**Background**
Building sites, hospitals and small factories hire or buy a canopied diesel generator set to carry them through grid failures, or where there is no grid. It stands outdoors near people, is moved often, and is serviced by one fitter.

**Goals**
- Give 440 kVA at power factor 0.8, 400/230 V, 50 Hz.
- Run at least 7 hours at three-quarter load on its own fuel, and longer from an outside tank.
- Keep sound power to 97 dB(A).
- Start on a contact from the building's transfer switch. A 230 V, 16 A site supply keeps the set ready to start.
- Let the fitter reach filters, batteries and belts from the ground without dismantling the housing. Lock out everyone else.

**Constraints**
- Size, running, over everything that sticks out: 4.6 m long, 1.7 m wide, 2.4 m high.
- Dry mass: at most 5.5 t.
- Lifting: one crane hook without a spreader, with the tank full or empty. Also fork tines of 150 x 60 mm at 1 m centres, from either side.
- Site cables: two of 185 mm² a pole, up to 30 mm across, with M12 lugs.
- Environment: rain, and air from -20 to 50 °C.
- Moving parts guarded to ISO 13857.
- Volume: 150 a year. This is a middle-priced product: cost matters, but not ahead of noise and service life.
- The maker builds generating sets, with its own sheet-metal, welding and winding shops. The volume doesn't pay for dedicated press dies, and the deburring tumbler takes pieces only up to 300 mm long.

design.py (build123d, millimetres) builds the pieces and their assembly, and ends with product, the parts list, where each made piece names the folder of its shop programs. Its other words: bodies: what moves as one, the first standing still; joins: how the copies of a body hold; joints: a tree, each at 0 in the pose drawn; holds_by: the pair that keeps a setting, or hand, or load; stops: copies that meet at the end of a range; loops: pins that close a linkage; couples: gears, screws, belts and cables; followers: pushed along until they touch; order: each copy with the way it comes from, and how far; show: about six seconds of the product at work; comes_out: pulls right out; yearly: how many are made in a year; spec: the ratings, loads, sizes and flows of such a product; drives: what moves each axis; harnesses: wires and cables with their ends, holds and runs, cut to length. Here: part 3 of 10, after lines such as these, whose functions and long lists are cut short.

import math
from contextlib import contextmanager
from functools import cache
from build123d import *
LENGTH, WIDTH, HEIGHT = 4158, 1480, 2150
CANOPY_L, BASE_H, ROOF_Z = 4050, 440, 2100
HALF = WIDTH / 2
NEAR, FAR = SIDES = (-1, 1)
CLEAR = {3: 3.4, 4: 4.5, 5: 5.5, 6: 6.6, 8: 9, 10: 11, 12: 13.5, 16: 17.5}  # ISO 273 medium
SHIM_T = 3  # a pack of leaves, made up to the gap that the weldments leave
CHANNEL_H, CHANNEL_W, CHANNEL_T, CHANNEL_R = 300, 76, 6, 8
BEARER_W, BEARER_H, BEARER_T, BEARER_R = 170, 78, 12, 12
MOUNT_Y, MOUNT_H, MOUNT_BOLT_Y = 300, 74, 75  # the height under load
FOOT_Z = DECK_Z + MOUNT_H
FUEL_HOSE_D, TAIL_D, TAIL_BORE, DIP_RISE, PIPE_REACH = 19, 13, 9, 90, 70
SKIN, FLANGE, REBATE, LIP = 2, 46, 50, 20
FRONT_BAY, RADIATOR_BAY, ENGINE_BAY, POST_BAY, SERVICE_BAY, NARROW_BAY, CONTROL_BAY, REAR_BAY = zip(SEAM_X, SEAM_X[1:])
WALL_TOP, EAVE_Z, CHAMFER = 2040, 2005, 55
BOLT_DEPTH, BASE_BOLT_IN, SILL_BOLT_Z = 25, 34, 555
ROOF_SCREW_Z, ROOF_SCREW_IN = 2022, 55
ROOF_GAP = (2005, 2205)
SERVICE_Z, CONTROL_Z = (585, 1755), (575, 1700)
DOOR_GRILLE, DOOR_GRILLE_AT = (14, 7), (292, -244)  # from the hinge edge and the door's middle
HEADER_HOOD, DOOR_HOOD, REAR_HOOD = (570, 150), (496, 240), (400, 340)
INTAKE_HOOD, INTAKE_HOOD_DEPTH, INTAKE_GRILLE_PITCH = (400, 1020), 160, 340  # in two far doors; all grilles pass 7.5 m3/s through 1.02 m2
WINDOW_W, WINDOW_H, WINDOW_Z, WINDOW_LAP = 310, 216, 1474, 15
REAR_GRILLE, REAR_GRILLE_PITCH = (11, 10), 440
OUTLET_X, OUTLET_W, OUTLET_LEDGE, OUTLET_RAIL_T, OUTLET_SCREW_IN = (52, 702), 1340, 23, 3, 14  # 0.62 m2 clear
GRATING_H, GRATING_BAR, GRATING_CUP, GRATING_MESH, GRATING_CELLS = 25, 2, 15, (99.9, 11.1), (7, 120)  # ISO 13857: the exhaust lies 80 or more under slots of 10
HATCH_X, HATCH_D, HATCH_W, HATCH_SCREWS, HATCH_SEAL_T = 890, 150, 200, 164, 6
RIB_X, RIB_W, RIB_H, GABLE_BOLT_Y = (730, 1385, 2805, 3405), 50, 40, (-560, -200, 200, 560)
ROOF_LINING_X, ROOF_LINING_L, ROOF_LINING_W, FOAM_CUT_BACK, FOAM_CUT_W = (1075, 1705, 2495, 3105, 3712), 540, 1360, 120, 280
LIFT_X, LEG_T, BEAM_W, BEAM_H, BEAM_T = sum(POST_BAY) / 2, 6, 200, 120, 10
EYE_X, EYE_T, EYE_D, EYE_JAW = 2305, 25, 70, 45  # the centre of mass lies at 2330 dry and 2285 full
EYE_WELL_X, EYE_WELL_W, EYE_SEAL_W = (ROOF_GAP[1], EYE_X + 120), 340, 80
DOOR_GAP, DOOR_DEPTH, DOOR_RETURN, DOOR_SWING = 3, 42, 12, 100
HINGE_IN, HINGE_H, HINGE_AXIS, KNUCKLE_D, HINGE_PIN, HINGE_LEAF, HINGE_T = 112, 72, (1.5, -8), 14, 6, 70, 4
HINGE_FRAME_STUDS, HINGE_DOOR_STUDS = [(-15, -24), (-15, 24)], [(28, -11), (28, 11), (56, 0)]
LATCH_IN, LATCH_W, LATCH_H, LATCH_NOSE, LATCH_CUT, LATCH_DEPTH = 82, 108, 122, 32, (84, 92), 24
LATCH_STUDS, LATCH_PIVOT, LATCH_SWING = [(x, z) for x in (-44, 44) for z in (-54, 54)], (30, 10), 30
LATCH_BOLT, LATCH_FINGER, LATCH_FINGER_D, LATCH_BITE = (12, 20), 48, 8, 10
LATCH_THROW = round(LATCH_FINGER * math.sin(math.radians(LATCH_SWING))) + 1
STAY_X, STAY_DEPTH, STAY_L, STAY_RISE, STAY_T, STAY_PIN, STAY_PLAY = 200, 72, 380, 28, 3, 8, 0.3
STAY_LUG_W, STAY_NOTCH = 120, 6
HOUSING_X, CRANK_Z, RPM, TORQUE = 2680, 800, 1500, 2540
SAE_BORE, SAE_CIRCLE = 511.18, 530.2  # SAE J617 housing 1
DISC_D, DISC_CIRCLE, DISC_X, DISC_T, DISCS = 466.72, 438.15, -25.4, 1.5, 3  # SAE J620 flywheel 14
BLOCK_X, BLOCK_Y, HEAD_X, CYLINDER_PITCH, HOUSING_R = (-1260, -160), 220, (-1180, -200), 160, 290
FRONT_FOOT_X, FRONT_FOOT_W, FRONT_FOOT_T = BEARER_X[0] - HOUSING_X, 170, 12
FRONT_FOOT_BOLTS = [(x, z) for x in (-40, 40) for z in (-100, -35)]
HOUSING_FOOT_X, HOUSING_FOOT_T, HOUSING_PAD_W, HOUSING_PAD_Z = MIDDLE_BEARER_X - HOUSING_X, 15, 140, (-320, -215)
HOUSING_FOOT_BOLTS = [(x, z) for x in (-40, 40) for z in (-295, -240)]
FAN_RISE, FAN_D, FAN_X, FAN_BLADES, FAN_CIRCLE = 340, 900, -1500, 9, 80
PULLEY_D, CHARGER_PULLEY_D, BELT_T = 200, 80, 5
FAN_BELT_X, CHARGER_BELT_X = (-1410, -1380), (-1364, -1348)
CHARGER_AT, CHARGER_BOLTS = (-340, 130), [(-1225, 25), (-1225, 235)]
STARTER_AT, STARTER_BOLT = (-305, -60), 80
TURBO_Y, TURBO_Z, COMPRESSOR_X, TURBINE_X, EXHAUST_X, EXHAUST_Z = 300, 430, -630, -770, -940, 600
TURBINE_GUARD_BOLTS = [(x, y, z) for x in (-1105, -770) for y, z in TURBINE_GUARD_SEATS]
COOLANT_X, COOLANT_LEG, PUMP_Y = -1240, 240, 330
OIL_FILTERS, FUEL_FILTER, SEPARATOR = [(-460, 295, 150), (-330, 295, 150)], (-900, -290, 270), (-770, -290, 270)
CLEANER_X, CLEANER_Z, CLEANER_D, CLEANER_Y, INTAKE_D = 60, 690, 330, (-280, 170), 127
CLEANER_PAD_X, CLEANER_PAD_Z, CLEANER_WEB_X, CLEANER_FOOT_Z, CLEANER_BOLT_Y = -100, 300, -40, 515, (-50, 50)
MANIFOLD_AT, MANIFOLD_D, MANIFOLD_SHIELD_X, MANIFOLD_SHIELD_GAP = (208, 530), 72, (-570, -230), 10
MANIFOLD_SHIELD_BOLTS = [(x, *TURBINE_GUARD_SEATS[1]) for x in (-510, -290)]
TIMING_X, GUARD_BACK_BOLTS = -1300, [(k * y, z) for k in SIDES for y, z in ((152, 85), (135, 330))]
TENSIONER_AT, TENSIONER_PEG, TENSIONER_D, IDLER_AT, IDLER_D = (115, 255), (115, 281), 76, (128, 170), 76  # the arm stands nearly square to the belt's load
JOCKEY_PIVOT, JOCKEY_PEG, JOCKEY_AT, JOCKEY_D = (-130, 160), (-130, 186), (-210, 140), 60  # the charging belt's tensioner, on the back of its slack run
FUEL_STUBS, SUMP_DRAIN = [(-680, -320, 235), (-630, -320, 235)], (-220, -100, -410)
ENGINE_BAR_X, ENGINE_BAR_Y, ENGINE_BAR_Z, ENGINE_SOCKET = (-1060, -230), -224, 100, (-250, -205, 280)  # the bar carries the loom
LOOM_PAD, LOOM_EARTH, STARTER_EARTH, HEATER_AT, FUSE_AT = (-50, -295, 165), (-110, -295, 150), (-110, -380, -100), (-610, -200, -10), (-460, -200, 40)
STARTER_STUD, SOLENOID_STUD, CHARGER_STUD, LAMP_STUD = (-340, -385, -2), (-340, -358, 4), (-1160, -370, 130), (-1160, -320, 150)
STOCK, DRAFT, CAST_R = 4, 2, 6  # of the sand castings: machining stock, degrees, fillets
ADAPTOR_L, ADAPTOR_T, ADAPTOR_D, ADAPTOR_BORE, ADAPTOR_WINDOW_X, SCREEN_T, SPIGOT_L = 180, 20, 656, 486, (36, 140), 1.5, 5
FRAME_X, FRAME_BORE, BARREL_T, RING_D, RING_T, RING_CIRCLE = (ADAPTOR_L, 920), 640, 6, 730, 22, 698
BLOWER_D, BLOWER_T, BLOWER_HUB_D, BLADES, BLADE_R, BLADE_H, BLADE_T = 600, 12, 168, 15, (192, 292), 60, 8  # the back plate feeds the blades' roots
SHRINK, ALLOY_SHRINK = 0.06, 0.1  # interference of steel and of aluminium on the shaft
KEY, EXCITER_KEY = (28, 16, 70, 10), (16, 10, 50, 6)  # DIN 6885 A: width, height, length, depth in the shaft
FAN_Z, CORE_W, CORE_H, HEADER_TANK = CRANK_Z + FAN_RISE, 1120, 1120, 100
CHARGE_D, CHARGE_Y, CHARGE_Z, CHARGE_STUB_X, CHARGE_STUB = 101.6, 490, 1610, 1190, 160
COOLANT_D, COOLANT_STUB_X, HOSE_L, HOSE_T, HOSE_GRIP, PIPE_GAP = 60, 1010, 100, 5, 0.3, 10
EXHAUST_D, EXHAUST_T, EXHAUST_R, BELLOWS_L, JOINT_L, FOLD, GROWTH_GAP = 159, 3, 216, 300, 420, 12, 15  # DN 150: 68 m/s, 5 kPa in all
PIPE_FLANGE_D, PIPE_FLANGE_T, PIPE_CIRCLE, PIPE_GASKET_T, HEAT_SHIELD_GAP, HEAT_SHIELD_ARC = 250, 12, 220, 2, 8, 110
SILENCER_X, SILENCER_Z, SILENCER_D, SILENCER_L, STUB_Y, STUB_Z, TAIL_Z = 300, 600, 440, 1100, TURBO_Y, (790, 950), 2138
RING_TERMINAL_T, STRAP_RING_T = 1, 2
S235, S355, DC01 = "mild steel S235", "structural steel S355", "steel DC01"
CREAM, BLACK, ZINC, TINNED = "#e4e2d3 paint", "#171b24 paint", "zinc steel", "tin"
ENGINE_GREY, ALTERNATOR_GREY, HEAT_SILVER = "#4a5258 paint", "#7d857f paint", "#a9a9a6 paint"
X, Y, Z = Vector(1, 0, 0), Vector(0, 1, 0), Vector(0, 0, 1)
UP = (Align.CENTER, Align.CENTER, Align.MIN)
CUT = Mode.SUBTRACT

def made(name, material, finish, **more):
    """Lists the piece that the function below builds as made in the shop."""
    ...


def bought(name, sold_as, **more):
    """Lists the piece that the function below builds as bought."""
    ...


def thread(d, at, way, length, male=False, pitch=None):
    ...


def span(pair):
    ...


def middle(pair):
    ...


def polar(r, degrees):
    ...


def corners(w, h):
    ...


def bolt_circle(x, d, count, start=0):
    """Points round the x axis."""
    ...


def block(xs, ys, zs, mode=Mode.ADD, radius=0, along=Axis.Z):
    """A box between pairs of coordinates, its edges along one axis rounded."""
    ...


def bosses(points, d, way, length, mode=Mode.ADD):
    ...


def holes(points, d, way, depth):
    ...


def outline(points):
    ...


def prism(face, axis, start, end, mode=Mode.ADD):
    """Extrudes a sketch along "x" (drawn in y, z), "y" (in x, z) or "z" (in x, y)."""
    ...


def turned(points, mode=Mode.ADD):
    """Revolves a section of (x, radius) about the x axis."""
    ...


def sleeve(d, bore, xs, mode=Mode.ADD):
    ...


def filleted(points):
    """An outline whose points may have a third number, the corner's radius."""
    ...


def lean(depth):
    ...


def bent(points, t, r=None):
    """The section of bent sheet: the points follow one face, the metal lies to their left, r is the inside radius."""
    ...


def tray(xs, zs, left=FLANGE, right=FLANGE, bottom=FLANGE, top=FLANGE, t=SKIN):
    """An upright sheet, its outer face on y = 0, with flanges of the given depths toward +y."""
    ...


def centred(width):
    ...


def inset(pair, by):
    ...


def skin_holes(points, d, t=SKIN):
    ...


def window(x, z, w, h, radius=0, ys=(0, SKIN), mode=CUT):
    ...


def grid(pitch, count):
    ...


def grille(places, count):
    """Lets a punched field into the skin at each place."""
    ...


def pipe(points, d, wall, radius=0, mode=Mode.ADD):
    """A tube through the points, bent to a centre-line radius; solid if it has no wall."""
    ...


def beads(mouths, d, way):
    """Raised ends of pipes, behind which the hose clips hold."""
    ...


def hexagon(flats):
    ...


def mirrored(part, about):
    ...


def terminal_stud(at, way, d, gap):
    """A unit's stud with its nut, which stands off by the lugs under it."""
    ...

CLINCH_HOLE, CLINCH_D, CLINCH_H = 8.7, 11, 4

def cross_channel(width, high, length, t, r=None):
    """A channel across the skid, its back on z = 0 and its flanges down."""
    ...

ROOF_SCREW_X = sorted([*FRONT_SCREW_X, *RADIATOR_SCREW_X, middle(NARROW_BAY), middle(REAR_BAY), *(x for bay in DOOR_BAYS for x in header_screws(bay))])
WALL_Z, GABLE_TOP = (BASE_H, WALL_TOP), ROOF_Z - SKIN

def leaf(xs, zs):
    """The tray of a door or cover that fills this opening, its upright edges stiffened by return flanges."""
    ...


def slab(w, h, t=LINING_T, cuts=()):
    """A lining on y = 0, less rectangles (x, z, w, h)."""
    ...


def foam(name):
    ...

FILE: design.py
@made("Lifting eye", S355, CREAM)
def make_lifting_eye():
    """Its jaws are welded round the beam, and it reaches back over the centre of mass."""
    x, rise, tip = EYE_X - LIFT_X, HEIGHT - EAVE_Z - EYE_D, FLANGE + 10 - BEAM_W / 2
    with BuildPart() as p:
        with BuildSketch(Plane.XZ):
            with BuildLine():
                crown = CenterArc((x, rise), EYE_D, 0, 120)
                Polyline(crown @ 1, (tip, 15), (tip, -BEAM_H - 15), (BEAM_W / 2 + EYE_JAW, -BEAM_H - EYE_JAW), (x + EYE_D, -15), crown @ 0)
            make_face()
            with Locations((x, rise)):
                Circle(EYE_D / 2, mode=CUT)
            with Locations((0, -BEAM_H / 2)):
                RectangleRounded(BEAM_W, BEAM_H, BEAM_T, mode=CUT)
        extrude(amount=EYE_T / 2, both=True)
    return p.part


# ================================================================ roof
def roof(xs):
    half = HALF + SKIN
    side = [(half, EAVE_Z), (half, ROOF_Z - CHAMFER), (half - CHAMFER, ROOF_Z)]
    prism(bent(side + [(-y, z) for y, z in side[::-1]], SKIN), "x", *xs)
    holes([(x, -half, ROOF_SCREW_Z) for x in ROOF_SCREW_X if xs[0] < x < xs[1]], CLEAR[6], Y, 2 * half)


@made("Front roof", DC01, CREAM)
def make_front_roof():
    with BuildPart() as p:
        roof((0, ROOF_GAP[0]))
        block(OUTLET_X, centred(OUTLET_W), (GABLE_TOP, ROOF_Z), CUT, 2 * SKIN)  # hot air leaves here
        holes([(HATCH_X, 0, GABLE_TOP)], HATCH_D, Z, SKIN)
        holes([(HATCH_X + x, y, GABLE_TOP) for x, y in corners(HATCH_SCREWS, HATCH_SCREWS)], CLINCH_HOLE, Z, SKIN)
    return p.part


OUTLET_SCREW_Y = centred(91 * GRATING_MESH[1])  # in the middle of a slot
OUTLET_SCREWS = [(x, y) for x in inset(OUTLET_X, OUTLET_SCREW_IN) for y in OUTLET_SCREW_Y]
OUTLET_RAIL_Z = ROOF_Z - GRATING_H - OUTLET_RAIL_T


@made("Outlet rail", S235, CREAM)
def make_outlet_rail():
    """One lies along the front wall and one along the first rib; the grating rests on their ledges, flush with the roof."""
    with BuildPart() as p:
        prism(bent([(-OUTLET_RAIL_T, GABLE_TOP), (-OUTLET_RAIL_T, OUTLET_RAIL_Z), (OUTLET_LEDGE, OUTLET_RAIL_Z)], OUTLET_RAIL_T), "y", *centred(ROOF_LINING_W))
        holes([(OUTLET_SCREW_IN, y, OUTLET_RAIL_Z) for y in OUTLET_SCREW_Y], CLINCH_HOLE, Z, OUTLET_RAIL_T)
    return p.part


@bought("Outlet grating", "press-locked steel floor grating DIN 24537, 644 x 1334, bars 25 x 2, mesh 11 x 99, banded, with pipe cut-out and fixing cups, galvanised",
        material=S235, finish=ZINC, grams=33000)
def make_outlet_grating():
    """It bears a foot: 1.5 kN on 200 x 200 gives 55 MPa."""
    xs, ys, (long, wide), (rows, slots) = inset(OUTLET_X, DOOR_GAP), centred(OUTLET_W - 2 * DOOR_GAP), GRATING_MESH, GRATING_CELLS
    bars = [xs[0] + GRATING_BAR / 2, *(middle(xs) + (k - rows / 2) * long for k in range(1, rows)), xs[1] - GRATING_BAR / 2]
    cells = [Pos(middle(row), y) * Wire.make_rect(span(row) - GRATING_BAR, wide - GRATING_BAR) for row in zip(bars, bars[1:]) for _, y in grid(GRATING_MESH, (1, slots))]
    tail_pipe, way = (SILENCER_X, -STUB_Y, 0), EXHAUST_D + 20
    with BuildPart() as p:
        prism(Face(Pos(middle(xs), 0) * Wire.make_rect(span(xs), span(ys)), cells), "z", 0, GRATING_H)
        bosses([tail_pipe], way + 2 * GRATING_BAR, Z, GRATING_H)
        holes([tail_pipe], way, Z, GRATING_H)
        bosses([(x, y, 0) for x, y in OUTLET_SCREWS], GRATING_CUP + 2 * GRATING_BAR, Z, GRATING_H)
        with Locations(*[(x, y, GRATING_H) for x, y in OUTLET_SCREWS]):
            CounterBoreHole(CLEAR[6] / 2, GRATING_CUP / 2, GRATING_H - OUTLET_RAIL_T)
    return p.part


@made("Rear roof", DC01, CREAM)
def make_rear_roof():
    with BuildPart() as p:
        roof((ROOF_GAP[1], CANOPY_L))
        block((LIFT_X, EYE_WELL_X[1] - SKIN), centred(EYE_WELL_W - 2 * SKIN), (GABLE_TOP, ROOF_Z), CUT, 2 * SKIN)  # over the lifting eye
    return p.part


@made("Eye well", DC01, CREAM)
def make_eye_well():
    """It gives the shackle room and drains into the roof's break; z runs along the set, y up."""
    lip = EYE_WELL_X[0] + SKIN - FLANGE
    with BuildPart() as p:
        tray(centred(EYE_WELL_W), EYE_WELL_X, *[GABLE_TOP - EAVE_Z] * 2, 0, GABLE_TOP - EAVE_Z)
        block(centred(EYE_WELL_W - 4 * SKIN), (0, SKIN), (lip, EYE_WELL_X[0]))
        block(centred(EYE_T + 2 * DOOR_GAP), (0, SKIN), (lip, EYE_X + EYE_D + DOOR_GAP), CUT)
    return p.part


@made("Eye seal", "rubber EPDM", "black")
def make_eye_seal():
    start, heel = EYE_WELL_X[0] + SKIN - FLANGE, EYE_X + EYE_D
    with BuildPart() as p:
        block((start, heel + (EYE_SEAL_W - EYE_T) / 2), centred(EYE_SEAL_W), (0, 3), radius=8)
        block((start, heel), centred(EYE_T), (0, 3), CUT)
    return p.part


@made("Roof gable", DC01, CREAM)
def make_roof_gable():
    half = HALF - 0.3
    with BuildPart() as p:
        tray((-half, half), (EAVE_Z, GABLE_TOP), 0, 0, FLANGE, 0)
        chamfer(p.edges().filter_by(Axis.Y).group_by(Axis.Z)[-1], CHAMFER - 1)
        holes([(y, BOLT_DEPTH + SKIN, EAVE_Z) for y in GABLE_BOLT_Y], CLEAR[8], Z, SKIN)
    return p.part


@made("Half gable far", DC01, CREAM)
def make_half_gable_far():
    with BuildPart() as p:
        add(make_roof_gable())
        split(bisect_by=Plane.YZ.offset(EYE_WELL_W / 2))
    return p.part


@made("Half gable near", DC01, CREAM)
def make_half_gable_near():
    return mirrored(make_half_gable_far(), Plane.YZ)


@made("Roof rib", DC01, CREAM)
def make_roof_rib():
    with BuildPart() as p:
        cross_channel(RIB_W, RIB_H, ROOF_LINING_W, SKIN)
    return p.part


@made("Coolant hatch", DC01, CREAM)
def make_coolant_hatch():
    with BuildPart() as p:
        block(centred(HATCH_W), centred(HATCH_W), (0, SKIN), radius=15)
        holes([(x, y, 0) for x, y in corners(HATCH_SCREWS, HATCH_SCREWS)], CLEAR[6], Z, SKIN)
    return p.part


@made("Hatch seal", "foam", "black")
def make_hatch_seal():
    """Closed-cell EPDM. The hatch seats on the roof's clinch nuts, and so squeezes it by a third."""
    with BuildPart() as p:
        block(centred(HATCH_W), centred(HATCH_W), (0, HATCH_SEAL_T), radius=15)
        holes([(0, 0, 0)], HATCH_D, Z, HATCH_SEAL_T)
        holes([(x, y, 0) for x, y in corners(HATCH_SCREWS, HATCH_SCREWS)], CLINCH_D, Z, HATCH_SEAL_T)
    return p.part


@foam("Roof lining")
def make_roof_lining():
    return slab(ROOF_LINING_L, ROOF_LINING_W)


@foam("Hatch roof lining")
def make_hatch_roof_lining():
    """Cut back round the hatch, and over the exhaust pipe where this leaves its lagging for the bulkhead."""
    return slab(ROOF_LINING_L, ROOF_LINING_W, cuts=[(HATCH_X - ROOF_LINING_X[0] - 20, 0, HATCH_W + 40, HATCH_W), (-ROOF_LINING_L / 2, STUB_Y, 2 * FOAM_CUT_BACK, FOAM_CUT_W)])


@foam("Well roof lining")
def make_well_roof_lining():
    return slab(ROOF_LINING_L, ROOF_LINING_W, cuts=[(middle(EYE_WELL_X) - ROOF_LINING_X[2], 0, span(EYE_WELL_X) + 10, EYE_WELL_W + 10)])


# ================================================================ doors
def door(bay, zs):
    leaf((0, span(bay)), centred(span(zs)))
    skin_holes([(x, z + v) for z in inset(centred(span(zs)), HINGE_IN) for x, v in HINGE_DOOR_STUDS], CLEAR[6])
    window(span(bay) - LATCH_IN, 0, LATCH_CUT[0] + 1, LATCH_CUT[1] + 1, 4)
    block((span(bay) - LIP, span(bay)), (DOOR_DEPTH - 3 * SKIN, DOOR_DEPTH), centred(24), CUT)  # the bolt passes here when the latch is fitted
    skin_holes([(span(bay) - LATCH_IN + x, z) for x, z in LATCH_STUDS], CLEAR[5])


def door_lining(bay, zs, *cuts):
    w, h = span(bay), span(zs)
    cuts = [*cuts, (w - 60, 0, 180, 150), *((20, z, 120, 60) for z in inset(centred(h), HINGE_IN)), *((STAY_X, z, STAY_LUG_W + 10, 90) for z in centred(h))]
    return slab(w - 32, h - 32, cuts=[(x - w / 2, *rest) for x, *rest in cuts])


WINDOW_AT = (span(CONTROL_BAY) / 2, middle(CONTROL_Z) - WINDOW_Z)  # this door hangs with its z axis down


@made("Engine door near", DC01, CREAM)
def make_engine_door_near():
    with BuildPart() as p:
        door(ENGINE_BAY, SERVICE_Z)
        grille([DOOR_GRILLE_AT], DOOR_GRILLE)
    return p.part


@made("Engine door far", DC01, CREAM)
def make_engine_door_far():
    return mirrored(make_engine_door_near(), Plane.XY)


@made("Service door", DC01, CREAM)
def make_service_door():
    with BuildPart() as p:
        door(SERVICE_BAY, SERVICE_Z)
    return p.part


@made("Intake door", DC01, CREAM)
def make_intake_door():
    with BuildPart() as p:
        door(CONTROL_BAY, SERVICE_Z)
        grille([(DOOR_GRILLE_AT[0], k * INTAKE_GRILLE_PITCH) for k in (-1, 0, 1)], REAR_GRILLE)  # on the far side
    return p.part


@made("Control door", DC01, CREAM)
def make_control_door():
    with BuildPart() as p:
        door(CONTROL_BAY, CONTROL_Z)
        window(*WINDOW_AT, WINDOW_W, WINDOW_H, 8)
    return p.part


@bought("Window pane", "toughened glass pane 340 x 246 x 4", material="glass", finish="clear", grams=840)
def make_window_pane():
    return slab(WINDOW_W + 2 * WINDOW_LAP, WINDOW_H + 2 * WINDOW_LAP, 4)


@foam("Engine door lining")
def make_engine_door_lining():
    return door_lining(ENGINE_BAY, SERVICE_Z, (DOOR_GRILLE_AT[0] - 30, DOOR_GRILLE_AT[1], DOOR_HOOD[0] + 76, DOOR_HOOD[1] + 16))


@foam("Service door lining")
def make_service_door_lining():
    return door_lining(SERVICE_BAY, SERVICE_Z)


@foam("Control door lining")
def make_control_door_lining():
    return door_lining(CONTROL_BAY, CONTROL_Z, (*WINDOW_AT, WINDOW_W + 3 * WINDOW_LAP, WINDOW_H + 3 * WINDOW_LAP))


HINGE = "stainless strap hinge 72 x 94 with M6 studs, 60 kg a pair"
LATCH = "stainless paddle latch 140 x 122 with sprung slam bolt, return spring and key lock"


def studs(d, places, length=10):
    return [thread(d, (x, 0, z), Y, length, True) for x, z in places]


@bought("Hinge frame leaf", HINGE, material="stainless steel 304", finish="chrome", grams=110, threads=studs(6, HINGE_FRAME_STUDS))
def make_hinge_frame_leaf():
    with BuildPart() as p:
        block((-24, 0), (-HINGE_T, 0), centred(HINGE_H), radius=3, along=Axis.Y)
        bosses([(*HINGE_AXIS, -HINGE_H / 2)], KNUCKLE_D, Z, HINGE_H)
        block((-9, 10), (-16, 0), centred(HINGE_H / 2 + 0.2), CUT)
        bosses([(*HINGE_AXIS, -HINGE_H / 2)], HINGE_PIN, Z, HINGE_H)
        bosses([(x, 0, z) for x, z in HINGE_FRAME_STUDS], 6, Y, 10)
        bosses([(x, -HINGE_T, z) for x, z in HINGE_FRAME_STUDS], 11, -Y, 1.5)
    return p.part


@bought("Hinge door leaf", HINGE, material="stainless steel 304", finish="chrome", grams=120, threads=studs(6, HINGE_DOOR_STUDS))
def make_hinge_door_leaf():
    edge = [(DOOR_GAP, HINGE_H / 4), (11, HINGE_H / 4), (18, 24), (HINGE_LEAF - 5, 14), (HINGE_LEAF, 8)]
    with BuildPart() as p:
        prism(outline(edge + [(x, -z) for x, z in edge[::-1]]), "y", -HINGE_T, 0)
        bosses([(*HINGE_AXIS, -HINGE_H / 4)], KNUCKLE_D, Z, HINGE_H / 2)
        holes([(*HINGE_AXIS, -HINGE_H / 4)], HINGE_PIN + 0.1, Z, HINGE_H / 2)
        bosses([(x, 0, z) for x, z in HINGE_DOOR_STUDS], 6, Y, 10)
        bosses([(x, -HINGE_T, z) for x, z in HINGE_DOOR_STUDS], 11, -Y, 1.5)
    return p.part

@bought("Latch pan", LATCH, material="stainless steel 304", finish="chrome", grams=320, threads=studs(5, LATCH_STUDS))
def make_latch_pan():
    w, h = LATCH_W / 2, LATCH_H / 2
    with BuildPart() as p:
        with BuildSketch(Plane.XZ) as face:
            Polygon((w, -h), (w, h), (-w, h), (-w - LATCH_NOSE, 0), (-w, -h), align=None)
            fillet(face.vertices(), 9)
        extrude(amount=3)
        window(0, 0, *LATCH_CUT, 4, (0, LATCH_DEPTH), Mode.ADD)
        window(0, 0, LATCH_CUT[0] - 4, LATCH_CUT[1] - 4, 3, (-3, LATCH_DEPTH - 2))
        block((-10, 40), (LATCH_DEPTH, REBATE + LATCH_BOLT[0] + 3), centred(LATCH_BOLT[1] + 6))  # the bolt's guide
        block((-10, 40), inset((REBATE, REBATE + LATCH_BOLT[0]), -0.05), centred(LATCH_BOLT[1] + 0.1), CUT)
        block((-2, 36), (LATCH_DEPTH - 2, REBATE), centred(11), CUT)  # the finger's way
        bosses([(*LATCH_PIVOT, -LATCH_CUT[1] / 2 + 1)], 5, Z, LATCH_CUT[1] - 2)
        bosses([(-w - 8, -3, 0)], 22, -Y, 3)  # lock barrel
        window(-w - 8, 0, 2, 10, ys=(-6, -3))
        bosses([(x, 0, z) for x, z in LATCH_STUDS], 5, Y, 10)
    return p.part


@bought("Latch paddle", LATCH, material="stainless steel 304", finish="chrome", grams=150)
def make_latch_paddle():
    """Its finger draws the bolt back."""
    x, y = LATCH_PIVOT
    with BuildPart() as p:
        block((-22, x), (-2, 1), centred(LATCH_CUT[1] - 8), radius=5, along=Axis.Y)
        bosses([(x, y, -LATCH_CUT[1] / 2 + 2.1)], 11, Z, LATCH_CUT[1] - 4.2)
        block((x - 4, x + 4), (-2, y), centred(20))
        block((x - 2.5, x + 2.5), (y, y + LATCH_FINGER), centred(10))
        bosses([(x, y + LATCH_FINGER, -5)], LATCH_FINGER_D, Z, 10)
        holes([(x, y, -LATCH_CUT[1] / 2)], 5.1, Z, LATCH_CUT[1])
    return p.part


@bought("Latch bolt", LATCH, material="stainless steel 304", finish="chrome", grams=90)
def make_latch_bolt():
    """It slides square to the door's load, which therefore can't move it; its bevel lets the door be slammed."""
    x, tip, back = LATCH_PIVOT[0] - LATCH_FINGER_D / 2, LATCH_IN - LIP + LATCH_BITE, REBATE + LATCH_BOLT[0]
    with BuildPart() as p:
        prism(outline([(0, REBATE), (tip, REBATE), (tip, REBATE + 1), (tip - LATCH_BITE - 1, back), (0, back)]), "z", *centred(LATCH_BOLT[1]))
        block((x, x + LATCH_FINGER_D + LATCH_THROW + 1), (REBATE, back), centred(11), CUT)
    return p.part


def stay_pin(swing):
    """Where the stay's pin stands along the sill when the door is open so far."""
    arm = Vector(STAY_X - HINGE_AXIS[0], STAY_DEPTH - HINGE_AXIS[1]).rotate(Axis.Z, -swing) + Vector(HINGE_AXIS)
    return arm.X + math.sqrt(STAY_L ** 2 - (STAY_DEPTH - arm.Y) ** 2)


STAY_SLOT = (stay_pin(DOOR_SWING), math.ceil(max(stay_pin(a) for a in range(DOOR_SWING))) + STAY_PIN)


@made("Stay rail", S235, CREAM)
def make_stay_rail():
    """Pushed into the notch just short of the slot's end, the pin holds the open door against wind; a notch at each end serves doors of both hands."""
    with BuildPart() as p:
        prism(bent([(STAY_DEPTH + 16, 0), (REBATE, 0), (REBATE, -STAY_RISE + 4)], STAY_T), "x", *centred(round(span(STAY_SLOT)) + 40))
        with BuildSketch():
            with Locations((0, STAY_DEPTH)):
                SlotCenterToCenter(span(STAY_SLOT), STAY_PIN + STAY_PLAY)
            with Locations(*[(x, STAY_DEPTH + STAY_NOTCH / 2) for x in inset(centred(span(STAY_SLOT)), STAY_PIN)]):
                SlotCenterToCenter(STAY_NOTCH, STAY_PIN + STAY_PLAY, rotation=90)
        extrude(amount=-STAY_T, mode=CUT)
    return p.part


@made("Stay lug", S235, CREAM)
def make_stay_lug():
    """Its legs stand in the door's bottom fold, which takes the wrench of the stop."""
    half, foot, back, tip = STAY_LUG_W / 2, DOOR_GAP + SKIN - STAY_RISE - STAY_T - 2 * STAY_PLAY, DOOR_DEPTH - 2 * SKIN, STAY_DEPTH + 14
    with BuildPart() as p:
        prism(bent([(half, foot), (half, STAY_T), (-half, STAY_T), (-half, foot)], STAY_T), "y", SKIN, back)
        prism(filleted([(half - 2 * STAY_T, back), (12, tip, 8), (-12, tip, 8), (2 * STAY_T - half, back)]), "z", 0, STAY_T)
        prism(outline([(SKIN, foot), (SKIN + STAY_T, foot), (SKIN, foot + STAY_T)]), "x", -half, half, CUT)
        holes([(0, STAY_DEPTH, 0)], STAY_PIN + STAY_PLAY, Z, STAY_T)
    return p.part


@made("Stay arm", S235, ZINC)
def make_stay_arm():
    with BuildPart() as p:
        with BuildSketch():
            SlotCenterToCenter(STAY_L, 26)
            with GridLocations(STAY_L, 0, 2, 1):
                Circle(STAY_PIN / 2 + 0.05, mode=CUT)
        extrude(amount=STAY_T)
    return p.part


# ================================================================ engine, bought with its starter, charging alternator, filters, belts and fan
ENGINE = "diesel engine (motor), 6 in line, 12.9 L, turbocharged, 400 kW gross at 1500 rpm, SAE 1 / 14"
CHARGER = "charging alternator 28 V 90 A"
HOUSING_BOLTS, DISC_SCREWS = bolt_circle(0, SAE_CIRCLE, 12, 15), bolt_circle(DISC_X, DISC_CIRCLE, 8, 22.5)
STARTER_BOLTS = [(BLOCK_X[1], STARTER_AT[0], STARTER_AT[1] + k * STARTER_BOLT) for k in SIDES]
PIPE_BOLTS = [polar(PIPE_CIRCLE / 2, 45 + 90 * k) for k in range(4)]
CHARGE_LEG = Vector(0, CHARGE_Y - TURBO_Y, CHARGE_Z - CRANK_Z - TURBO_Z)
COOLANT_Z = [FAN_Z + k * (CORE_H + HEADER_TANK) / 2 for k in SIDES]
ENGINE_TAPS = [  # thread, places, way, depth
    (10, HOUSING_BOLTS, -X, 26),
    *((16, [(FRONT_FOOT_X + x, k * BLOCK_Y, z) for x, z in FRONT_FOOT_BOLTS], Y * -k, 34) for k in SIDES),
    *((16, [(HOUSING_FOOT_X + x, k * BLOCK_Y, z) for x, z in HOUSING_FOOT_BOLTS], Y * -k, 34) for k in SIDES),
    (12, STARTER_BOLTS, X, 24),
    (12, [(x, -BLOCK_Y, z) for x, z in CHARGER_BOLTS], Y, 24),
    (12, [(EXHAUST_X + x, TURBO_Y + y, EXHAUST_Z) for x, y in PIPE_BOLTS], -Z, 22),
    (10, [(CLEANER_PAD_X, y, CLEANER_PAD_Z) for y in CLEANER_BOLT_Y], -Z, 24),
    (8, [(TIMING_X, y, z) for y, z in GUARD_BACK_BOLTS], X, 20),
    (10, [(TIMING_X, *at) for at in (TENSIONER_AT, JOCKEY_PIVOT)], X, 26),
    (6, [LOOM_PAD, LOOM_EARTH, FUSE_AT], Y, 16),
    (12, [STARTER_EARTH], Y, 26),
    (8, TURBINE_GUARD_BOLTS + MANIFOLD_SHIELD_BOLTS, -Y, 20),
]
FILTER_SEATS = [*OIL_FILTERS, FUEL_FILTER, SEPARATOR]


def charge_way(side):
    return Vector(0, side * CHARGE_LEG.Y, CHARGE_LEG.Z).normalized()


def tapped(taps):
    return [thread(d, at, way, depth) for d, places, way, depth in taps for at in places]


@bought("Engine", ENGINE, material="cast iron", finish=ENGINE_GREY, grams=890000,
        threads=tapped(ENGINE_TAPS) + [thread(24, at, -Z, 16, True, 1.5) for at in FILTER_SEATS]
        + [thread(22, SUMP_DRAIN, -X, 20, pitch=1.5), thread(36, HEATER_AT, Y, 20, pitch=1.5)])
def make_engine():
    cylinders = [middle(HEAD_X) + (k - 2.5) * CYLINDER_PITCH for k in range(6)]
    outlet, inlet = (COOLANT_X, 0, COOLANT_Z[1] - CRANK_Z - COOLANT_LEG), (COOLANT_X, PUMP_Y, COOLANT_Z[0] - CRANK_Z + COOLANT_LEG)
    with BuildPart() as p:
        side = [(200, -130), (200, 110), (155, 220), (155, 460)]
        prism(outline(side + [(-y, z) for y, z in side[::-1]]), "x", *BLOCK_X)
        for x in cylinders:  # ribs
            block((x + 70, x + 86), centred(2 * BLOCK_Y - 12), (-130, 130))
        block(inset(BLOCK_X, 10), centred(370), (-250, -130), radius=40)  # sump
        block((-950, -220), centred(350), (-440, -200), radius=45, along=Axis.X)
        block(HEAD_X, centred(340), (460, 610), radius=15)
        block(inset(HEAD_X, 10), centred(300), (560, 745), radius=45, along=Axis.X)  # rocker cover
        bosses([(cylinders[0], 0, 745)], 60, Z, 25)  # oil filler
        block((-1300, BLOCK_X[0]), centred(340), (-165, 450), radius=70, along=Axis.X)  # timing cover
        bosses([(-1300, 0, FAN_RISE)], 120, -X, 68)
        bosses([(-1300, 0, FAN_RISE)], 40, -X, 110)  # fan spindle
        block((-1290, HEAD_X[0]), centred(140), (440, 640), radius=20)  # thermostat housing
        bosses([outlet], COOLANT_D, -Z, 80)
        bosses([(-1290, 270, 160)], 190, X, 110)  # coolant pump
        bosses([inlet], COOLANT_D, Z, 170)
        for mouth, way in ((outlet, -Z), (inlet, Z)):
            beads([mouth], COOLANT_D, way)
        bosses([(0, 0, 0)], 2 * HOUSING_R, -X, -BLOCK_X[1])  # flywheel housing
        block(inset((HOUSING_FOOT_X, HOUSING_FOOT_X), -HOUSING_PAD_W / 2), centred(2 * BLOCK_Y), (HOUSING_PAD_Z[0], 0))
        block((BLOCK_X[1], -60), (STARTER_AT[0] - 70, -200), (STARTER_AT[1] - 105, STARTER_AT[1] + 105), radius=40, along=Axis.X)
        block((-150, -50), centred(160), (250, CLEANER_PAD_Z))
        block((FRONT_FOOT_X - 75, FRONT_FOOT_X + 75), centred(2 * BLOCK_Y), (-128, -5))
        block((BLOCK_X[0], -1190), (-BLOCK_Y, 0), (5, 255))
        block(inset(HEAD_X, 40), (-245, -160), (480, 590), radius=25, along=Axis.X)  # inlet manifold
        block((COMPRESSOR_X - 65, COMPRESSOR_X + 65), (-365, -150), (375, 495), radius=35, along=Axis.X)
        block((-520, -260), (-225, -150), (170, 360), radius=12, along=Axis.Y)  # engine control unit
        block((-970, -605), (-350, -150), (FUEL_FILTER[2], FUEL_FILTER[2] + 45), radius=20)  # filter heads
        block((-530, -260), (150, 360), (OIL_FILTERS[0][2], OIL_FILTERS[0][2] + 60), radius=20)
        bosses(FILTER_SEATS, 24, -Z, 16)
        bosses(FUEL_STUBS, TAIL_D, Z, 40)  # fuel feed and return
        holes(FUEL_STUBS, TAIL_BORE, Z, 60)
        holes([SUMP_DRAIN], 22, -X, 40)
        holes([HEATER_AT], 36, Y, 130)
        block((-130, -25), (LOOM_PAD[1], -150), (130, 205), radius=10, along=Axis.Y)
        bosses([STARTER_EARTH], 36, Y, 90)
        bosses([(ENGINE_BAR_X[0], ENGINE_BAR_Y, ENGINE_BAR_Z)], 8, X, span(ENGINE_BAR_X))
        bosses([(x, ENGINE_BAR_Y - 6, ENGINE_BAR_Z) for x in ENGINE_BAR_X], 14, Y, 40)
        with Locations(Vector(ENGINE_SOCKET) - X * 8):
            Box(16, 22, 40)
        for x, y in ((HEAD_X[0] - 12, -120), (HEAD_X[1], 120)):  # lifting eyes
            block((x, x + 12), (y - 42, y + 42), (480, 740), radius=40, along=Axis.X)
            holes([(x, y, 698)], 44, X, 12)
        pipe([(-640, 150, -200), (-640, 240, -110), (-640, 240, 230)], 12, 0, 60)  # dipstick
        bosses([(-640, 240, 230)], 26, Z, 40)
        bosses([(x + CYLINDER_PITCH / 2, k * 158, 610) for x in cylinders[:-1] for k in SIDES], 18, Z, 12)  # head and sump bolts
        bosses([(x, k * 192, -130) for x in cylinders for k in SIDES], 13, -Z, 9)
        block((-400, -250), centred(150), (700, 780), radius=25)  # crankcase breather
        for y in (-60, 0, 60):
            block((cylinders[0] + 60, -430), (y - 4, y + 4), (740, 751))
        for x in range(-880, -250, 100):  # sump ribs
            block((x, x + 10), centred(362), (-385, -255))
        block((-990, -730), (190, 226), (15, 100), radius=18, along=Axis.Y)  # oil cooler
        bosses([(x, 226, z) for x in range(-970, -740, 55) for z in (30, 85)], 13, Y, 7)
        pipe([(-695, TURBO_Y, TURBO_Z), (-695, TURBO_Y, 150), (-695, 180, 60)], 20, 0, 60)  # turbocharger's oil drain
        pipe([(-945, -200, 300), (-945, -200, 435), (-1150, -200, 435), (-1150, -140, 435)], 10, 0, 30)  # fuel to the injectors' gallery
        holes([(x, -155, 370) for x in cylinders[:2]], 44, Y, 5)  # core plugs
        bosses([(cylinders[0] - 40, *MANIFOLD_AT)], MANIFOLD_D, X, 5 * CYLINDER_PITCH + 80)  # exhaust manifold
        bosses([(x, *MANIFOLD_AT) for x in cylinders], 60, -Y, 48)
        bosses([(TURBINE_X - 45, TURBO_Y, TURBO_Z), (COMPRESSOR_X - 55, TURBO_Y, TURBO_Z)], 206, X, 110)  # turbocharger
        bosses([(TURBINE_X, TURBO_Y, TURBO_Z)], INTAKE_D, X, COMPRESSOR_X + 130 - TURBINE_X)
        pipe([(TURBINE_X - 40, TURBO_Y, TURBO_Z), (EXHAUST_X, TURBO_Y, TURBO_Z), (EXHAUST_X, TURBO_Y, EXHAUST_Z - 10)], 134, 0, 85)
        bosses([(EXHAUST_X, TURBO_Y, EXHAUST_Z)], PIPE_FLANGE_D, -Z, 22)
        with Locations(Plane((EXHAUST_X, TURBO_Y, EXHAUST_Z), z_dir=-Z)):  # the outlet widens to DN 150
            Cone(EXHAUST_D / 2 + 10, 70, 70, align=UP)
        for k in SIDES:
            root = Vector(COMPRESSOR_X, k * TURBO_Y, TURBO_Z)
            bosses([root], CHARGE_D, charge_way(k), CHARGE_STUB)
            beads([root + charge_way(k) * CHARGE_STUB], CHARGE_D, -charge_way(k))
            holes([root + charge_way(k) * CHARGE_STUB], CHARGE_D - 8, -charge_way(k), 60)
        with Locations(Plane((EXHAUST_X, TURBO_Y, EXHAUST_Z), z_dir=-Z)):
            Cone(EXHAUST_D / 2 - EXHAUST_T, 60, 60, align=UP, mode=CUT)
        holes([(COMPRESSOR_X + 130, TURBO_Y, TURBO_Z)], INTAKE_D - 8, -X, 70)
        holes([outlet], COOLANT_D - 8, -Z, 60)
        holes([inlet], COOLANT_D - 8, Z, 60)
        holes([(0, 0, 0)], SAE_BORE, -X, 130)
        holes([(0, 0, 0)], 100.1, -X, 1300)
        holes([(TIMING_X, *at) for at in (TENSIONER_PEG, JOCKEY_PEG)], 8, X, 10)
        for d, places, way, depth in ENGINE_TAPS:
            holes(places, d, way, depth)
    return p.part


@bought("Engine crankshaft", ENGINE, material="alloy steel 42CrMo4", finish="blackened steel", grams=190000, threads=tapped([(12, DISC_SCREWS, -X, 28)]))
def make_engine_crankshaft():
    """With pulley, damper and flywheel."""
    with BuildPart() as p:
        turned([(-1415, 0), (-1415, PULLEY_D / 2), (-1338, PULLEY_D / 2), (-1338, 150), (-1300.2, 150), (-1300.2, 50), (-129.8, 50), (-129.8, 245),
                (-18, 245), (-18, DISC_D / 2), (DISC_X, DISC_D / 2), (DISC_X, 200), (-60, 190), (-60, 0)])
        holes(DISC_SCREWS, 12, -X, 28)
    return p.part


@bought("Engine fan hub", ENGINE, material="cast iron", finish="blackened steel", grams=9000, threads=tapped([(10, bolt_circle(FAN_X, FAN_CIRCLE, 6), X, 24)]))
def make_engine_fan_hub():
    with BuildPart() as p:
        turned([(FAN_X, 0), (FAN_X, 55), (-1418, 55), (-1418, PULLEY_D / 2), (-1368.2, PULLEY_D / 2), (-1368.2, 20.05), (-1410.2, 20.05), (-1410.2, 0)])
        holes(bolt_circle(FAN_X, FAN_CIRCLE, 6), 10, X, 24)
    return p.part


@bought("Radiator fan", "pusher fan 900 mm, 9 blades, 7 m3/s at 1500 rpm", material="PA6-GF30", finish="black plastic", grams=8500)
def make_radiator_fan():
    with BuildPart() as blade:
        for r, chord, pitch in ((120, 90, 48), (FAN_D / 2 - 7, 150, 24)):
            with BuildSketch(Plane.XY.offset(r)):
                Rectangle(6, chord, rotation=pitch)
        loft()
    with BuildPart() as p:
        turned([(0, 20), (0, 118), (36, 118), (36, 140), (-36, 140), (-36, 118), (-6, 118), (-6, 20)])
        add([blade.part.rotate(Axis.X, k * 360 / FAN_BLADES) for k in range(FAN_BLADES)])
        holes(bolt_circle(0, FAN_CIRCLE, 6), CLEAR[10], -X, 6)
    return p.part


def belt(xs, *wheels):
    """From the crank's pulley round the others, each a place and a diameter, in the way that it runs; one on its back has a negative diameter."""
    wheels, runs = [(Vector(at), d / 2 - BELT_T * (d < 0)) for at, d in (((0, 0), PULLEY_D), *wheels)], []
    for (a, r), (b, s) in zip(wheels, wheels[1:] + wheels[:1]):
        runs.append(math.degrees(math.atan2((b - a).Y, (b - a).X) - math.acos((r - s) / (b - a).length)))
    with BuildPart() as p:
        for more, mode in ((BELT_T, Mode.ADD), (0, CUT)):
            wraps = [[at + Vector(polar(r + more, on + (off - on) % math.copysign(360, r) * k / 2)) for k in range(3)]
                     for (at, r), on, off in zip(wheels, runs[-1:] + runs, runs)]
            with BuildSketch() as loop:
                with BuildLine():
                    for wrap, following in zip(wraps, wraps[1:] + wraps[:1]):
                        ThreePointArc(*wrap)
                        Line(wrap[2], following[0])
                make_face()
            prism(loop.sketch, "x", *xs, mode)
    return p.part


@bought("Fan belt", "ribbed belt 8PK 1330", material="rubber EPDM", finish="black", grams=230)
def make_fan_belt():
    return belt(FAN_BELT_X, (IDLER_AT, IDLER_D), ((0, FAN_RISE), PULLEY_D))


@bought("Charging belt", "ribbed belt 4PK 1190", material="rubber EPDM", finish="black", grams=110)
def make_charging_belt():
    return belt(CHARGER_BELT_X, (JOCKEY_AT, -JOCKEY_D), (CHARGER_AT, CHARGER_PULLEY_D))


TENSIONER, TENSIONER_L = "automatic belt tensioner, 35 N m, with 8PK pulley 76 on a sealed bearing", 72
JOCKEY, JOCKEY_L, JOCKEY_W, JOCKEY_GRIP = "automatic belt tensioner, 15 N m, with plain pulley 60 on a sealed bearing", 42, 26, 22


def tensioner(pivot, peg, wheel, length, axle):
    """A spring case that a peg keeps from turning, and its arm."""
    with BuildPart() as p:
        bosses([(TIMING_X, *pivot)], TENSIONER_D, -X, length)
        with BuildSketch(Plane.YZ.offset(TIMING_X - length)):
            SlotCenterPoint((Vector(pivot) + Vector(wheel)) / 2, wheel, 40)
        extrude(amount=20)
        bosses([(TIMING_X - length, *wheel)], 17, -X, axle)
        bosses([(TIMING_X, *peg)], 7.9, X, 8)
        holes([(TIMING_X, *pivot)], CLEAR[10], -X, length)
    return p.part


@bought("Belt tensioner", TENSIONER, material="aluminium A380", finish="aluminium", grams=1100)
def make_belt_tensioner():
    return tensioner(TENSIONER_AT, TENSIONER_PEG, IDLER_AT, TENSIONER_L, 42)


@bought("Charging belt tensioner", JOCKEY, material="aluminium A380", finish="aluminium", grams=700)
def make_charging_belt_tensioner():
    with BuildPart() as p:
        add(tensioner(JOCKEY_PIVOT, JOCKEY_PEG, JOCKEY_AT, JOCKEY_L, JOCKEY_W))
        holes([(TIMING_X - JOCKEY_GRIP, *JOCKEY_PIVOT)], 30, -X, JOCKEY_L)
    return p.part


@bought("Jockey pulley", JOCKEY, material="steel C45", finish="blackened steel", grams=250)
def make_jockey_pulley():
    with BuildPart() as p:
        sleeve(JOCKEY_D, 17.1, (TIMING_X - JOCKEY_L - JOCKEY_W, TIMING_X - JOCKEY_L - 0.2))
    return p.part


@bought("Tensioner pulley", TENSIONER, material="steel C45", finish="blackened steel", grams=450)
def make_tensioner_pulley():
    with BuildPart() as p:
        sleeve(IDLER_D, 17.1, (FAN_BELT_X[0] - 4, TIMING_X - TENSIONER_L - 0.2))
    return p.part


@bought("Charging alternator", CHARGER, material="aluminium A380", finish="aluminium", grams=6500)
def make_charging_alternator():
    with BuildPart() as p:
        bosses([(-1335, *CHARGER_AT)], 150, X, 175)
        fillet(p.edges().filter_by(GeomType.CIRCLE), 18)
        block((-1255, -1195), (-BLOCK_Y - 12, -BLOCK_Y), (5, 255), radius=15, along=Axis.Y)
        block((-1255, -1195), (CHARGER_AT[0], -BLOCK_Y), (CHARGER_AT[1] - 30, CHARGER_AT[1] + 30))
        terminal_stud(CHARGER_STUD, X, 8, 3)  # B+
        terminal_stud(LAMP_STUD, X, 5, RING_TERMINAL_T)  # D+
        holes([(-1335, *CHARGER_AT)], 17.1, X, 60)
        holes([(x, -BLOCK_Y, z) for x, z in CHARGER_BOLTS], CLEAR[12], -Y, 12)
    return p.part


@bought("Charging pulley", CHARGER, material="steel C45", finish="blackened steel", grams=1200)
def make_charging_pulley():
    with BuildPart() as p:
        bosses([(-1368, 0, 0)], CHARGER_PULLEY_D, X, 32.8)
        bosses([(-1376, 0, 0)], 17, X, 100.8)
    return p.part


@bought("Starter", "pre-engaged starter 24 V 6 kW with solenoid and pilot relay", material="steel C45", finish="blackened steel", grams=14000)
def make_starter():
    x, (y, z) = BLOCK_X[1], STARTER_AT
    with BuildPart() as p:
        bosses([(x, y, z)], 124, -X, 320)
        fillet(p.edges().sort_by(Axis.X)[0], 12)
        block((x - 12, x), (y - 45, y + 45), (z - 98, z + 98), radius=30, along=Axis.X)
        bosses([(x - 30, y - 70, z + 50)], 66, -X, 150)
        terminal_stud(STARTER_STUD, -X, 10, 6)  # 30
        terminal_stud(SOLENOID_STUD, -X, 5, RING_TERMINAL_T)  # 50
        holes(STARTER_BOLTS, CLEAR[12], -X, 12)
    return p.part


def spin_on(d, length):
    with BuildPart() as p:
        bosses([(0, 0, 0)], d, -Z, length)
        fillet(p.edges().sort_by(Axis.Z)[0], 14)
        holes([(0, 0, 0)], 24, -Z, 20)
    return p.part


def spin_on_filter(name, sold_as, grams):
    return bought(name, sold_as, material=DC01, finish="white paint", grams=grams, threads=[thread(24, (0, 0, 0), -Z, 20, pitch=1.5)])


@spin_on_filter("Oil filter", "spin-on oil filter 110 x 240", 1500)
def make_oil_filter():
    return spin_on(110, 240)


@spin_on_filter("Fuel filter", "spin-on fuel filter 95 x 180", 800)
def make_fuel_filter():
    return spin_on(95, 180)


@spin_on_filter("Water separator", "spin-on fuel filter with water separator 108 x 250", 1200)
def make_water_separator():
    return spin_on(108, 250)


SUMP_TAIL_L = 40


@bought("Drain tail", "hose tail 13 with thread M22 x 1.5 and sealing ring", material="brass", finish="brass", grams=70, threads=[thread(22, (0, 0, 0), -Z, 14, True, 1.5)])
def make_drain_tail():
    with BuildPart() as p:
        prism(hexagon(27), "z", 0, 10)
        bosses([(0, 0, 0)], 22, -Z, 14)
        bosses([(0, 0, 0)], TAIL_D, Z, SUMP_TAIL_L)
        Hole(TAIL_BORE / 2)
    return p.part


HEATER_LEAD = (0, 34, 36)


@bought("Coolant heater", "screw-in coolant heater 230 V 1500 W, M36 x 1.5, with thermostat, thermal cut-out and lead", material="brass", finish="brass", grams=650,
        threads=[thread(36, (0, 0, 0), -Z, 16, True, 1.5)])
def make_coolant_heater():
    with BuildPart() as p:
        prism(hexagon(46), "z", 0, 14)
        bosses([(0, 0, 14)], 48, Z, 40)
        bosses([HEATER_LEAD], 14, -Y, 16)
        bosses([(0, 0, 0)], 36, -Z, 16)
        pipe([(-10, 0, -14), (-10, 0, -120), (10, 0, -120), (10, 0, -14)], 8, 0, 9)
    return p.part


FUSE_L = 64


@bought("Panel fuse", "sealed fuse holder with 4 mm2 leads and blade fuse 20 A 32 V", material="PA6-GF30 V0", finish="black plastic", grams=45)
def make_panel_fuse():
    with BuildPart() as p:
        block(centred(FUSE_L), (-36, -12), (0, 26), radius=4)
        block(centred(18), (-20, 9), (0, CLIP_T), radius=4)
        Hole(CLEAR[6] / 2)
    return p.part


CLEANER_TAPS = [(10, [(CLEANER_X, y, CLEANER_FOOT_Z) for y in CLEANER_BOLT_Y], Z, 24)]
CLEANER_MOUTH_Y = -100
INTAKE_PATH = [(CLEANER_X, CLEANER_Y[1] + 10, CLEANER_Z), (CLEANER_X, 420, CLEANER_Z), (-170, TURBO_Y, TURBO_Z), (COMPRESSOR_X + 80, TURBO_Y, TURBO_Z)]


@bought("Air cleaner", "dry air cleaner 330 x 450 with foot, 28 m3/min", material=DC01, finish="black paint", grams=11000, threads=tapped(CLEANER_TAPS))
def make_air_cleaner():
    with BuildPart() as p:
        bosses([(CLEANER_X, CLEANER_Y[0], CLEANER_Z)], CLEANER_D, Y, span(CLEANER_Y))
        fillet(p.edges().filter_by(GeomType.CIRCLE), 25)
        bosses([(CLEANER_X, CLEANER_Y[0] + 60, CLEANER_Z)], CLEANER_D + 14, Y, 18)
        bosses([(CLEANER_X, CLEANER_Y[1], CLEANER_Z)], INTAKE_D, Y, 60)
        bosses([(CLEANER_X, CLEANER_MOUTH_Y, CLEANER_Z)], 150, Z, 230)
        block((CLEANER_X - 50, CLEANER_X + 50), centred(160), (CLEANER_FOOT_Z, CLEANER_FOOT_Z + 40))
        holes([(CLEANER_X, CLEANER_MOUTH_Y, CLEANER_Z)], INTAKE_D - 4, Y, 400)
        holes([(CLEANER_X, CLEANER_MOUTH_Y, CLEANER_Z - 70)], 146, Z, 300)
        for d, places, way, depth in CLEANER_TAPS:
            holes(places, d, way, depth)
    return p.part


@made("Air cleaner bracket", S235, BLACK)
def make_air_cleaner_bracket():
    under = CLEANER_FOOT_Z - CHANNEL_T
    with BuildPart() as p:
        prism(bent([(-135, CLEANER_PAD_Z), (CLEANER_WEB_X, CLEANER_PAD_Z), (CLEANER_WEB_X, under), (CLEANER_X + 50, under)], CHANNEL_T, CHANNEL_R), "y", -80, 80)
        holes([(x, y, z) for x, z in ((CLEANER_PAD_X, CLEANER_PAD_Z), (CLEANER_X, under)) for y in CLEANER_BOLT_Y], CLEAR[10], Z, CHANNEL_T)
    return p.part


@made("Air cleaner gusset", S235, BLACK)
def make_air_cleaner_gusset():
    with BuildPart() as p:
        prism(outline([(12, 0), (85, 0), (85, 10), (10, 185), (0, 185), (0, 12)]), "y", *centred(CHANNEL_T))
    return p.part


@bought("Intake hose", "moulded EPDM intake hose, bore 127", material="rubber EPDM", finish="black", grams=2400, flexible=True)
def make_intake_hose():
    with BuildPart() as p:
        pipe(INTAKE_PATH, INTAKE_D + 2 * HOSE_T, HOSE_T + HOSE_GRIP, 110)
    return p.part


@made("Engine foot", S235, BLACK)
def make_engine_foot():
    sole = FOOT_Z - CRANK_Z
    with BuildPart() as p:
        prism(bent([(BLOCK_Y, -5), (BLOCK_Y, sole), (MOUNT_Y + 60, sole)], FRONT_FOOT_T, 20), "x", *centred(FRONT_FOOT_W))
        holes([(x, BLOCK_Y, z) for x, z in FRONT_FOOT_BOLTS], CLEAR[16], Y, FRONT_FOOT_T)
        holes([(0, MOUNT_Y, sole)], CLEAR[16], Z, FRONT_FOOT_T)
    return p.part


@made("Housing foot", S235, BLACK)
def make_housing_foot():
    sole = FOOT_Z + SHIM_T - CRANK_Z
    with BuildPart() as p:
        prism(bent([(BLOCK_Y, HOUSING_PAD_Z[1]), (BLOCK_Y, sole), (MOUNT_Y + 60, sole)], HOUSING_FOOT_T, 25), "x", *centred(FRONT_FOOT_W))
        holes([(x, BLOCK_Y, z) for x, z in HOUSING_FOOT_BOLTS], CLEAR[16], Y, HOUSING_FOOT_T)
        holes([(0, MOUNT_Y, sole)], CLEAR[16], Z, HOUSING_FOOT_T)
    return p.part


@made("Engine foot gusset", S235, BLACK)
def make_engine_foot_gusset():
    """It rises past both rows of bolts."""
    with BuildPart() as p:
        prism(outline([(22, 0), (120, 0), (120, 15), (35, 355), (0, 355), (0, 22)]), "x", *centred(BEARER_T))
    return p.part


# ================================================================ alternator
SCREEN_SCREWS = (4, 90, 176)
RING_BOLTS = [bolt_circle(x, RING_CIRCLE, 12, 15) for x in FRAME_X]


def sector(radii, angles):
    inner, outer = ([polar(r, a) for a in (angles[0], middle(angles), angles[1])] for r in radii)
    return Face(Wire([Edge.make_line(inner[0], outer[0]), Edge.make_three_point_arc(*outer), Edge.make_line(outer[2], inner[2]), Edge.make_three_point_arc(*inner[::-1])]))


def radial(degrees):
    return Vector(0, *polar(1, degrees))


def keyway(d, key=KEY):
    """Half the width of a hub's keyway, and the distance of its floor from the axis."""
    wide, high, _, sunk = key
    return wide / 2, d / 2 + high - sunk + 0.4


def keyed_bore(seat, key=KEY, shrink=SHRINK, opposed=False):
    half, floor = keyway(seat[2], key)
    holes([(seat[0], 0, 0)], seat[2] - shrink, X, span(seat))
    block(seat[:2], (-half, half), (-floor * opposed, floor), CUT)


SAE_PILOT, FRAME_PILOT, ADAPTOR_BACK = SAE_BORE / 2 - 0.05, FRAME_BORE / 2 - 0.05, ADAPTOR_L - ADAPTOR_T
ADAPTOR_X = (-SPIGOT_L - STOCK, ADAPTOR_L + SPIGOT_L + STOCK)  # as cast
ADAPTOR_OUTSIDE = [(ADAPTOR_X[0], 230), (-SPIGOT_L, 230), (-SPIGOT_L, SAE_PILOT - 1), (1 - SPIGOT_L, SAE_PILOT), (0, SAE_PILOT), (0, ADAPTOR_D / 2 - 2),
                   (2, ADAPTOR_D / 2), (ADAPTOR_BACK - 4, ADAPTOR_D / 2), (ADAPTOR_BACK, ADAPTOR_D / 2 + 4), (ADAPTOR_BACK, RING_D / 2), (ADAPTOR_L, RING_D / 2),
                   (ADAPTOR_L, FRAME_PILOT), (ADAPTOR_L + SPIGOT_L - 1, FRAME_PILOT), (ADAPTOR_L + SPIGOT_L, FRAME_PILOT - 1), (ADAPTOR_L + SPIGOT_L, 300), (ADAPTOR_X[1], 300)]
ADAPTOR_INSIDE = [(ADAPTOR_X[0], ADAPTOR_BORE / 2), (ADAPTOR_T, ADAPTOR_BORE / 2), (ADAPTOR_T, 282), (ADAPTOR_T + 2 * STOCK, 290)]
SCREEN_TAPS = [radial(a + 90 * k) for k in SIDES for a in SCREEN_SCREWS]


def adaptor_pattern():
    """Parted at the face of the large flange."""
    (x0, x1), wall, rim, under, parting = ADAPTOR_X, ADAPTOR_D / 2 + STOCK, RING_D / 2 + STOCK, ADAPTOR_BACK - STOCK, ADAPTOR_L + STOCK
    with BuildPart() as p:
        revolve(filleted([(x0, 0), (x0, SAE_PILOT + STOCK), (-STOCK, SAE_PILOT + 3 * STOCK, CAST_R), (-STOCK, wall, STOCK), (under, wall + lean(under), CAST_R), (under, rim, STOCK),
                          (parting, rim + lean(parting - under)), (parting, FRAME_PILOT + 3 * STOCK, CAST_R), (x1, FRAME_PILOT + STOCK), (x1, 0)]), Axis.X)
    return p.part


def adaptor_room():
    """The inside and the four windows, which one core forms."""
    (x0, x1), floor, bore, wall = ADAPTOR_X, ADAPTOR_T + STOCK, ADAPTOR_BORE / 2 - STOCK, BLOWER_D / 2 + 6
    with BuildPart() as opening:
        prism(sector((wall - 5, RING_D / 2), (7, 83)), "x", *ADAPTOR_WINDOW_X)
        fillet(opening.edges().filter_by(GeomType.LINE).filter_by(Axis.X, reverse=True), 2 * CAST_R)
    with BuildPart() as p:
        revolve(filleted([(x0, 0), (x0, bore - lean(floor - x0)), (floor, bore, STOCK), (floor, wall, CAST_R), (x1, wall + lean(x1 - floor)), (x1, 0)]), Axis.X)
        add([opening.part.rotate(Axis.X, 90 * k) for k in range(4)])
    return p.part
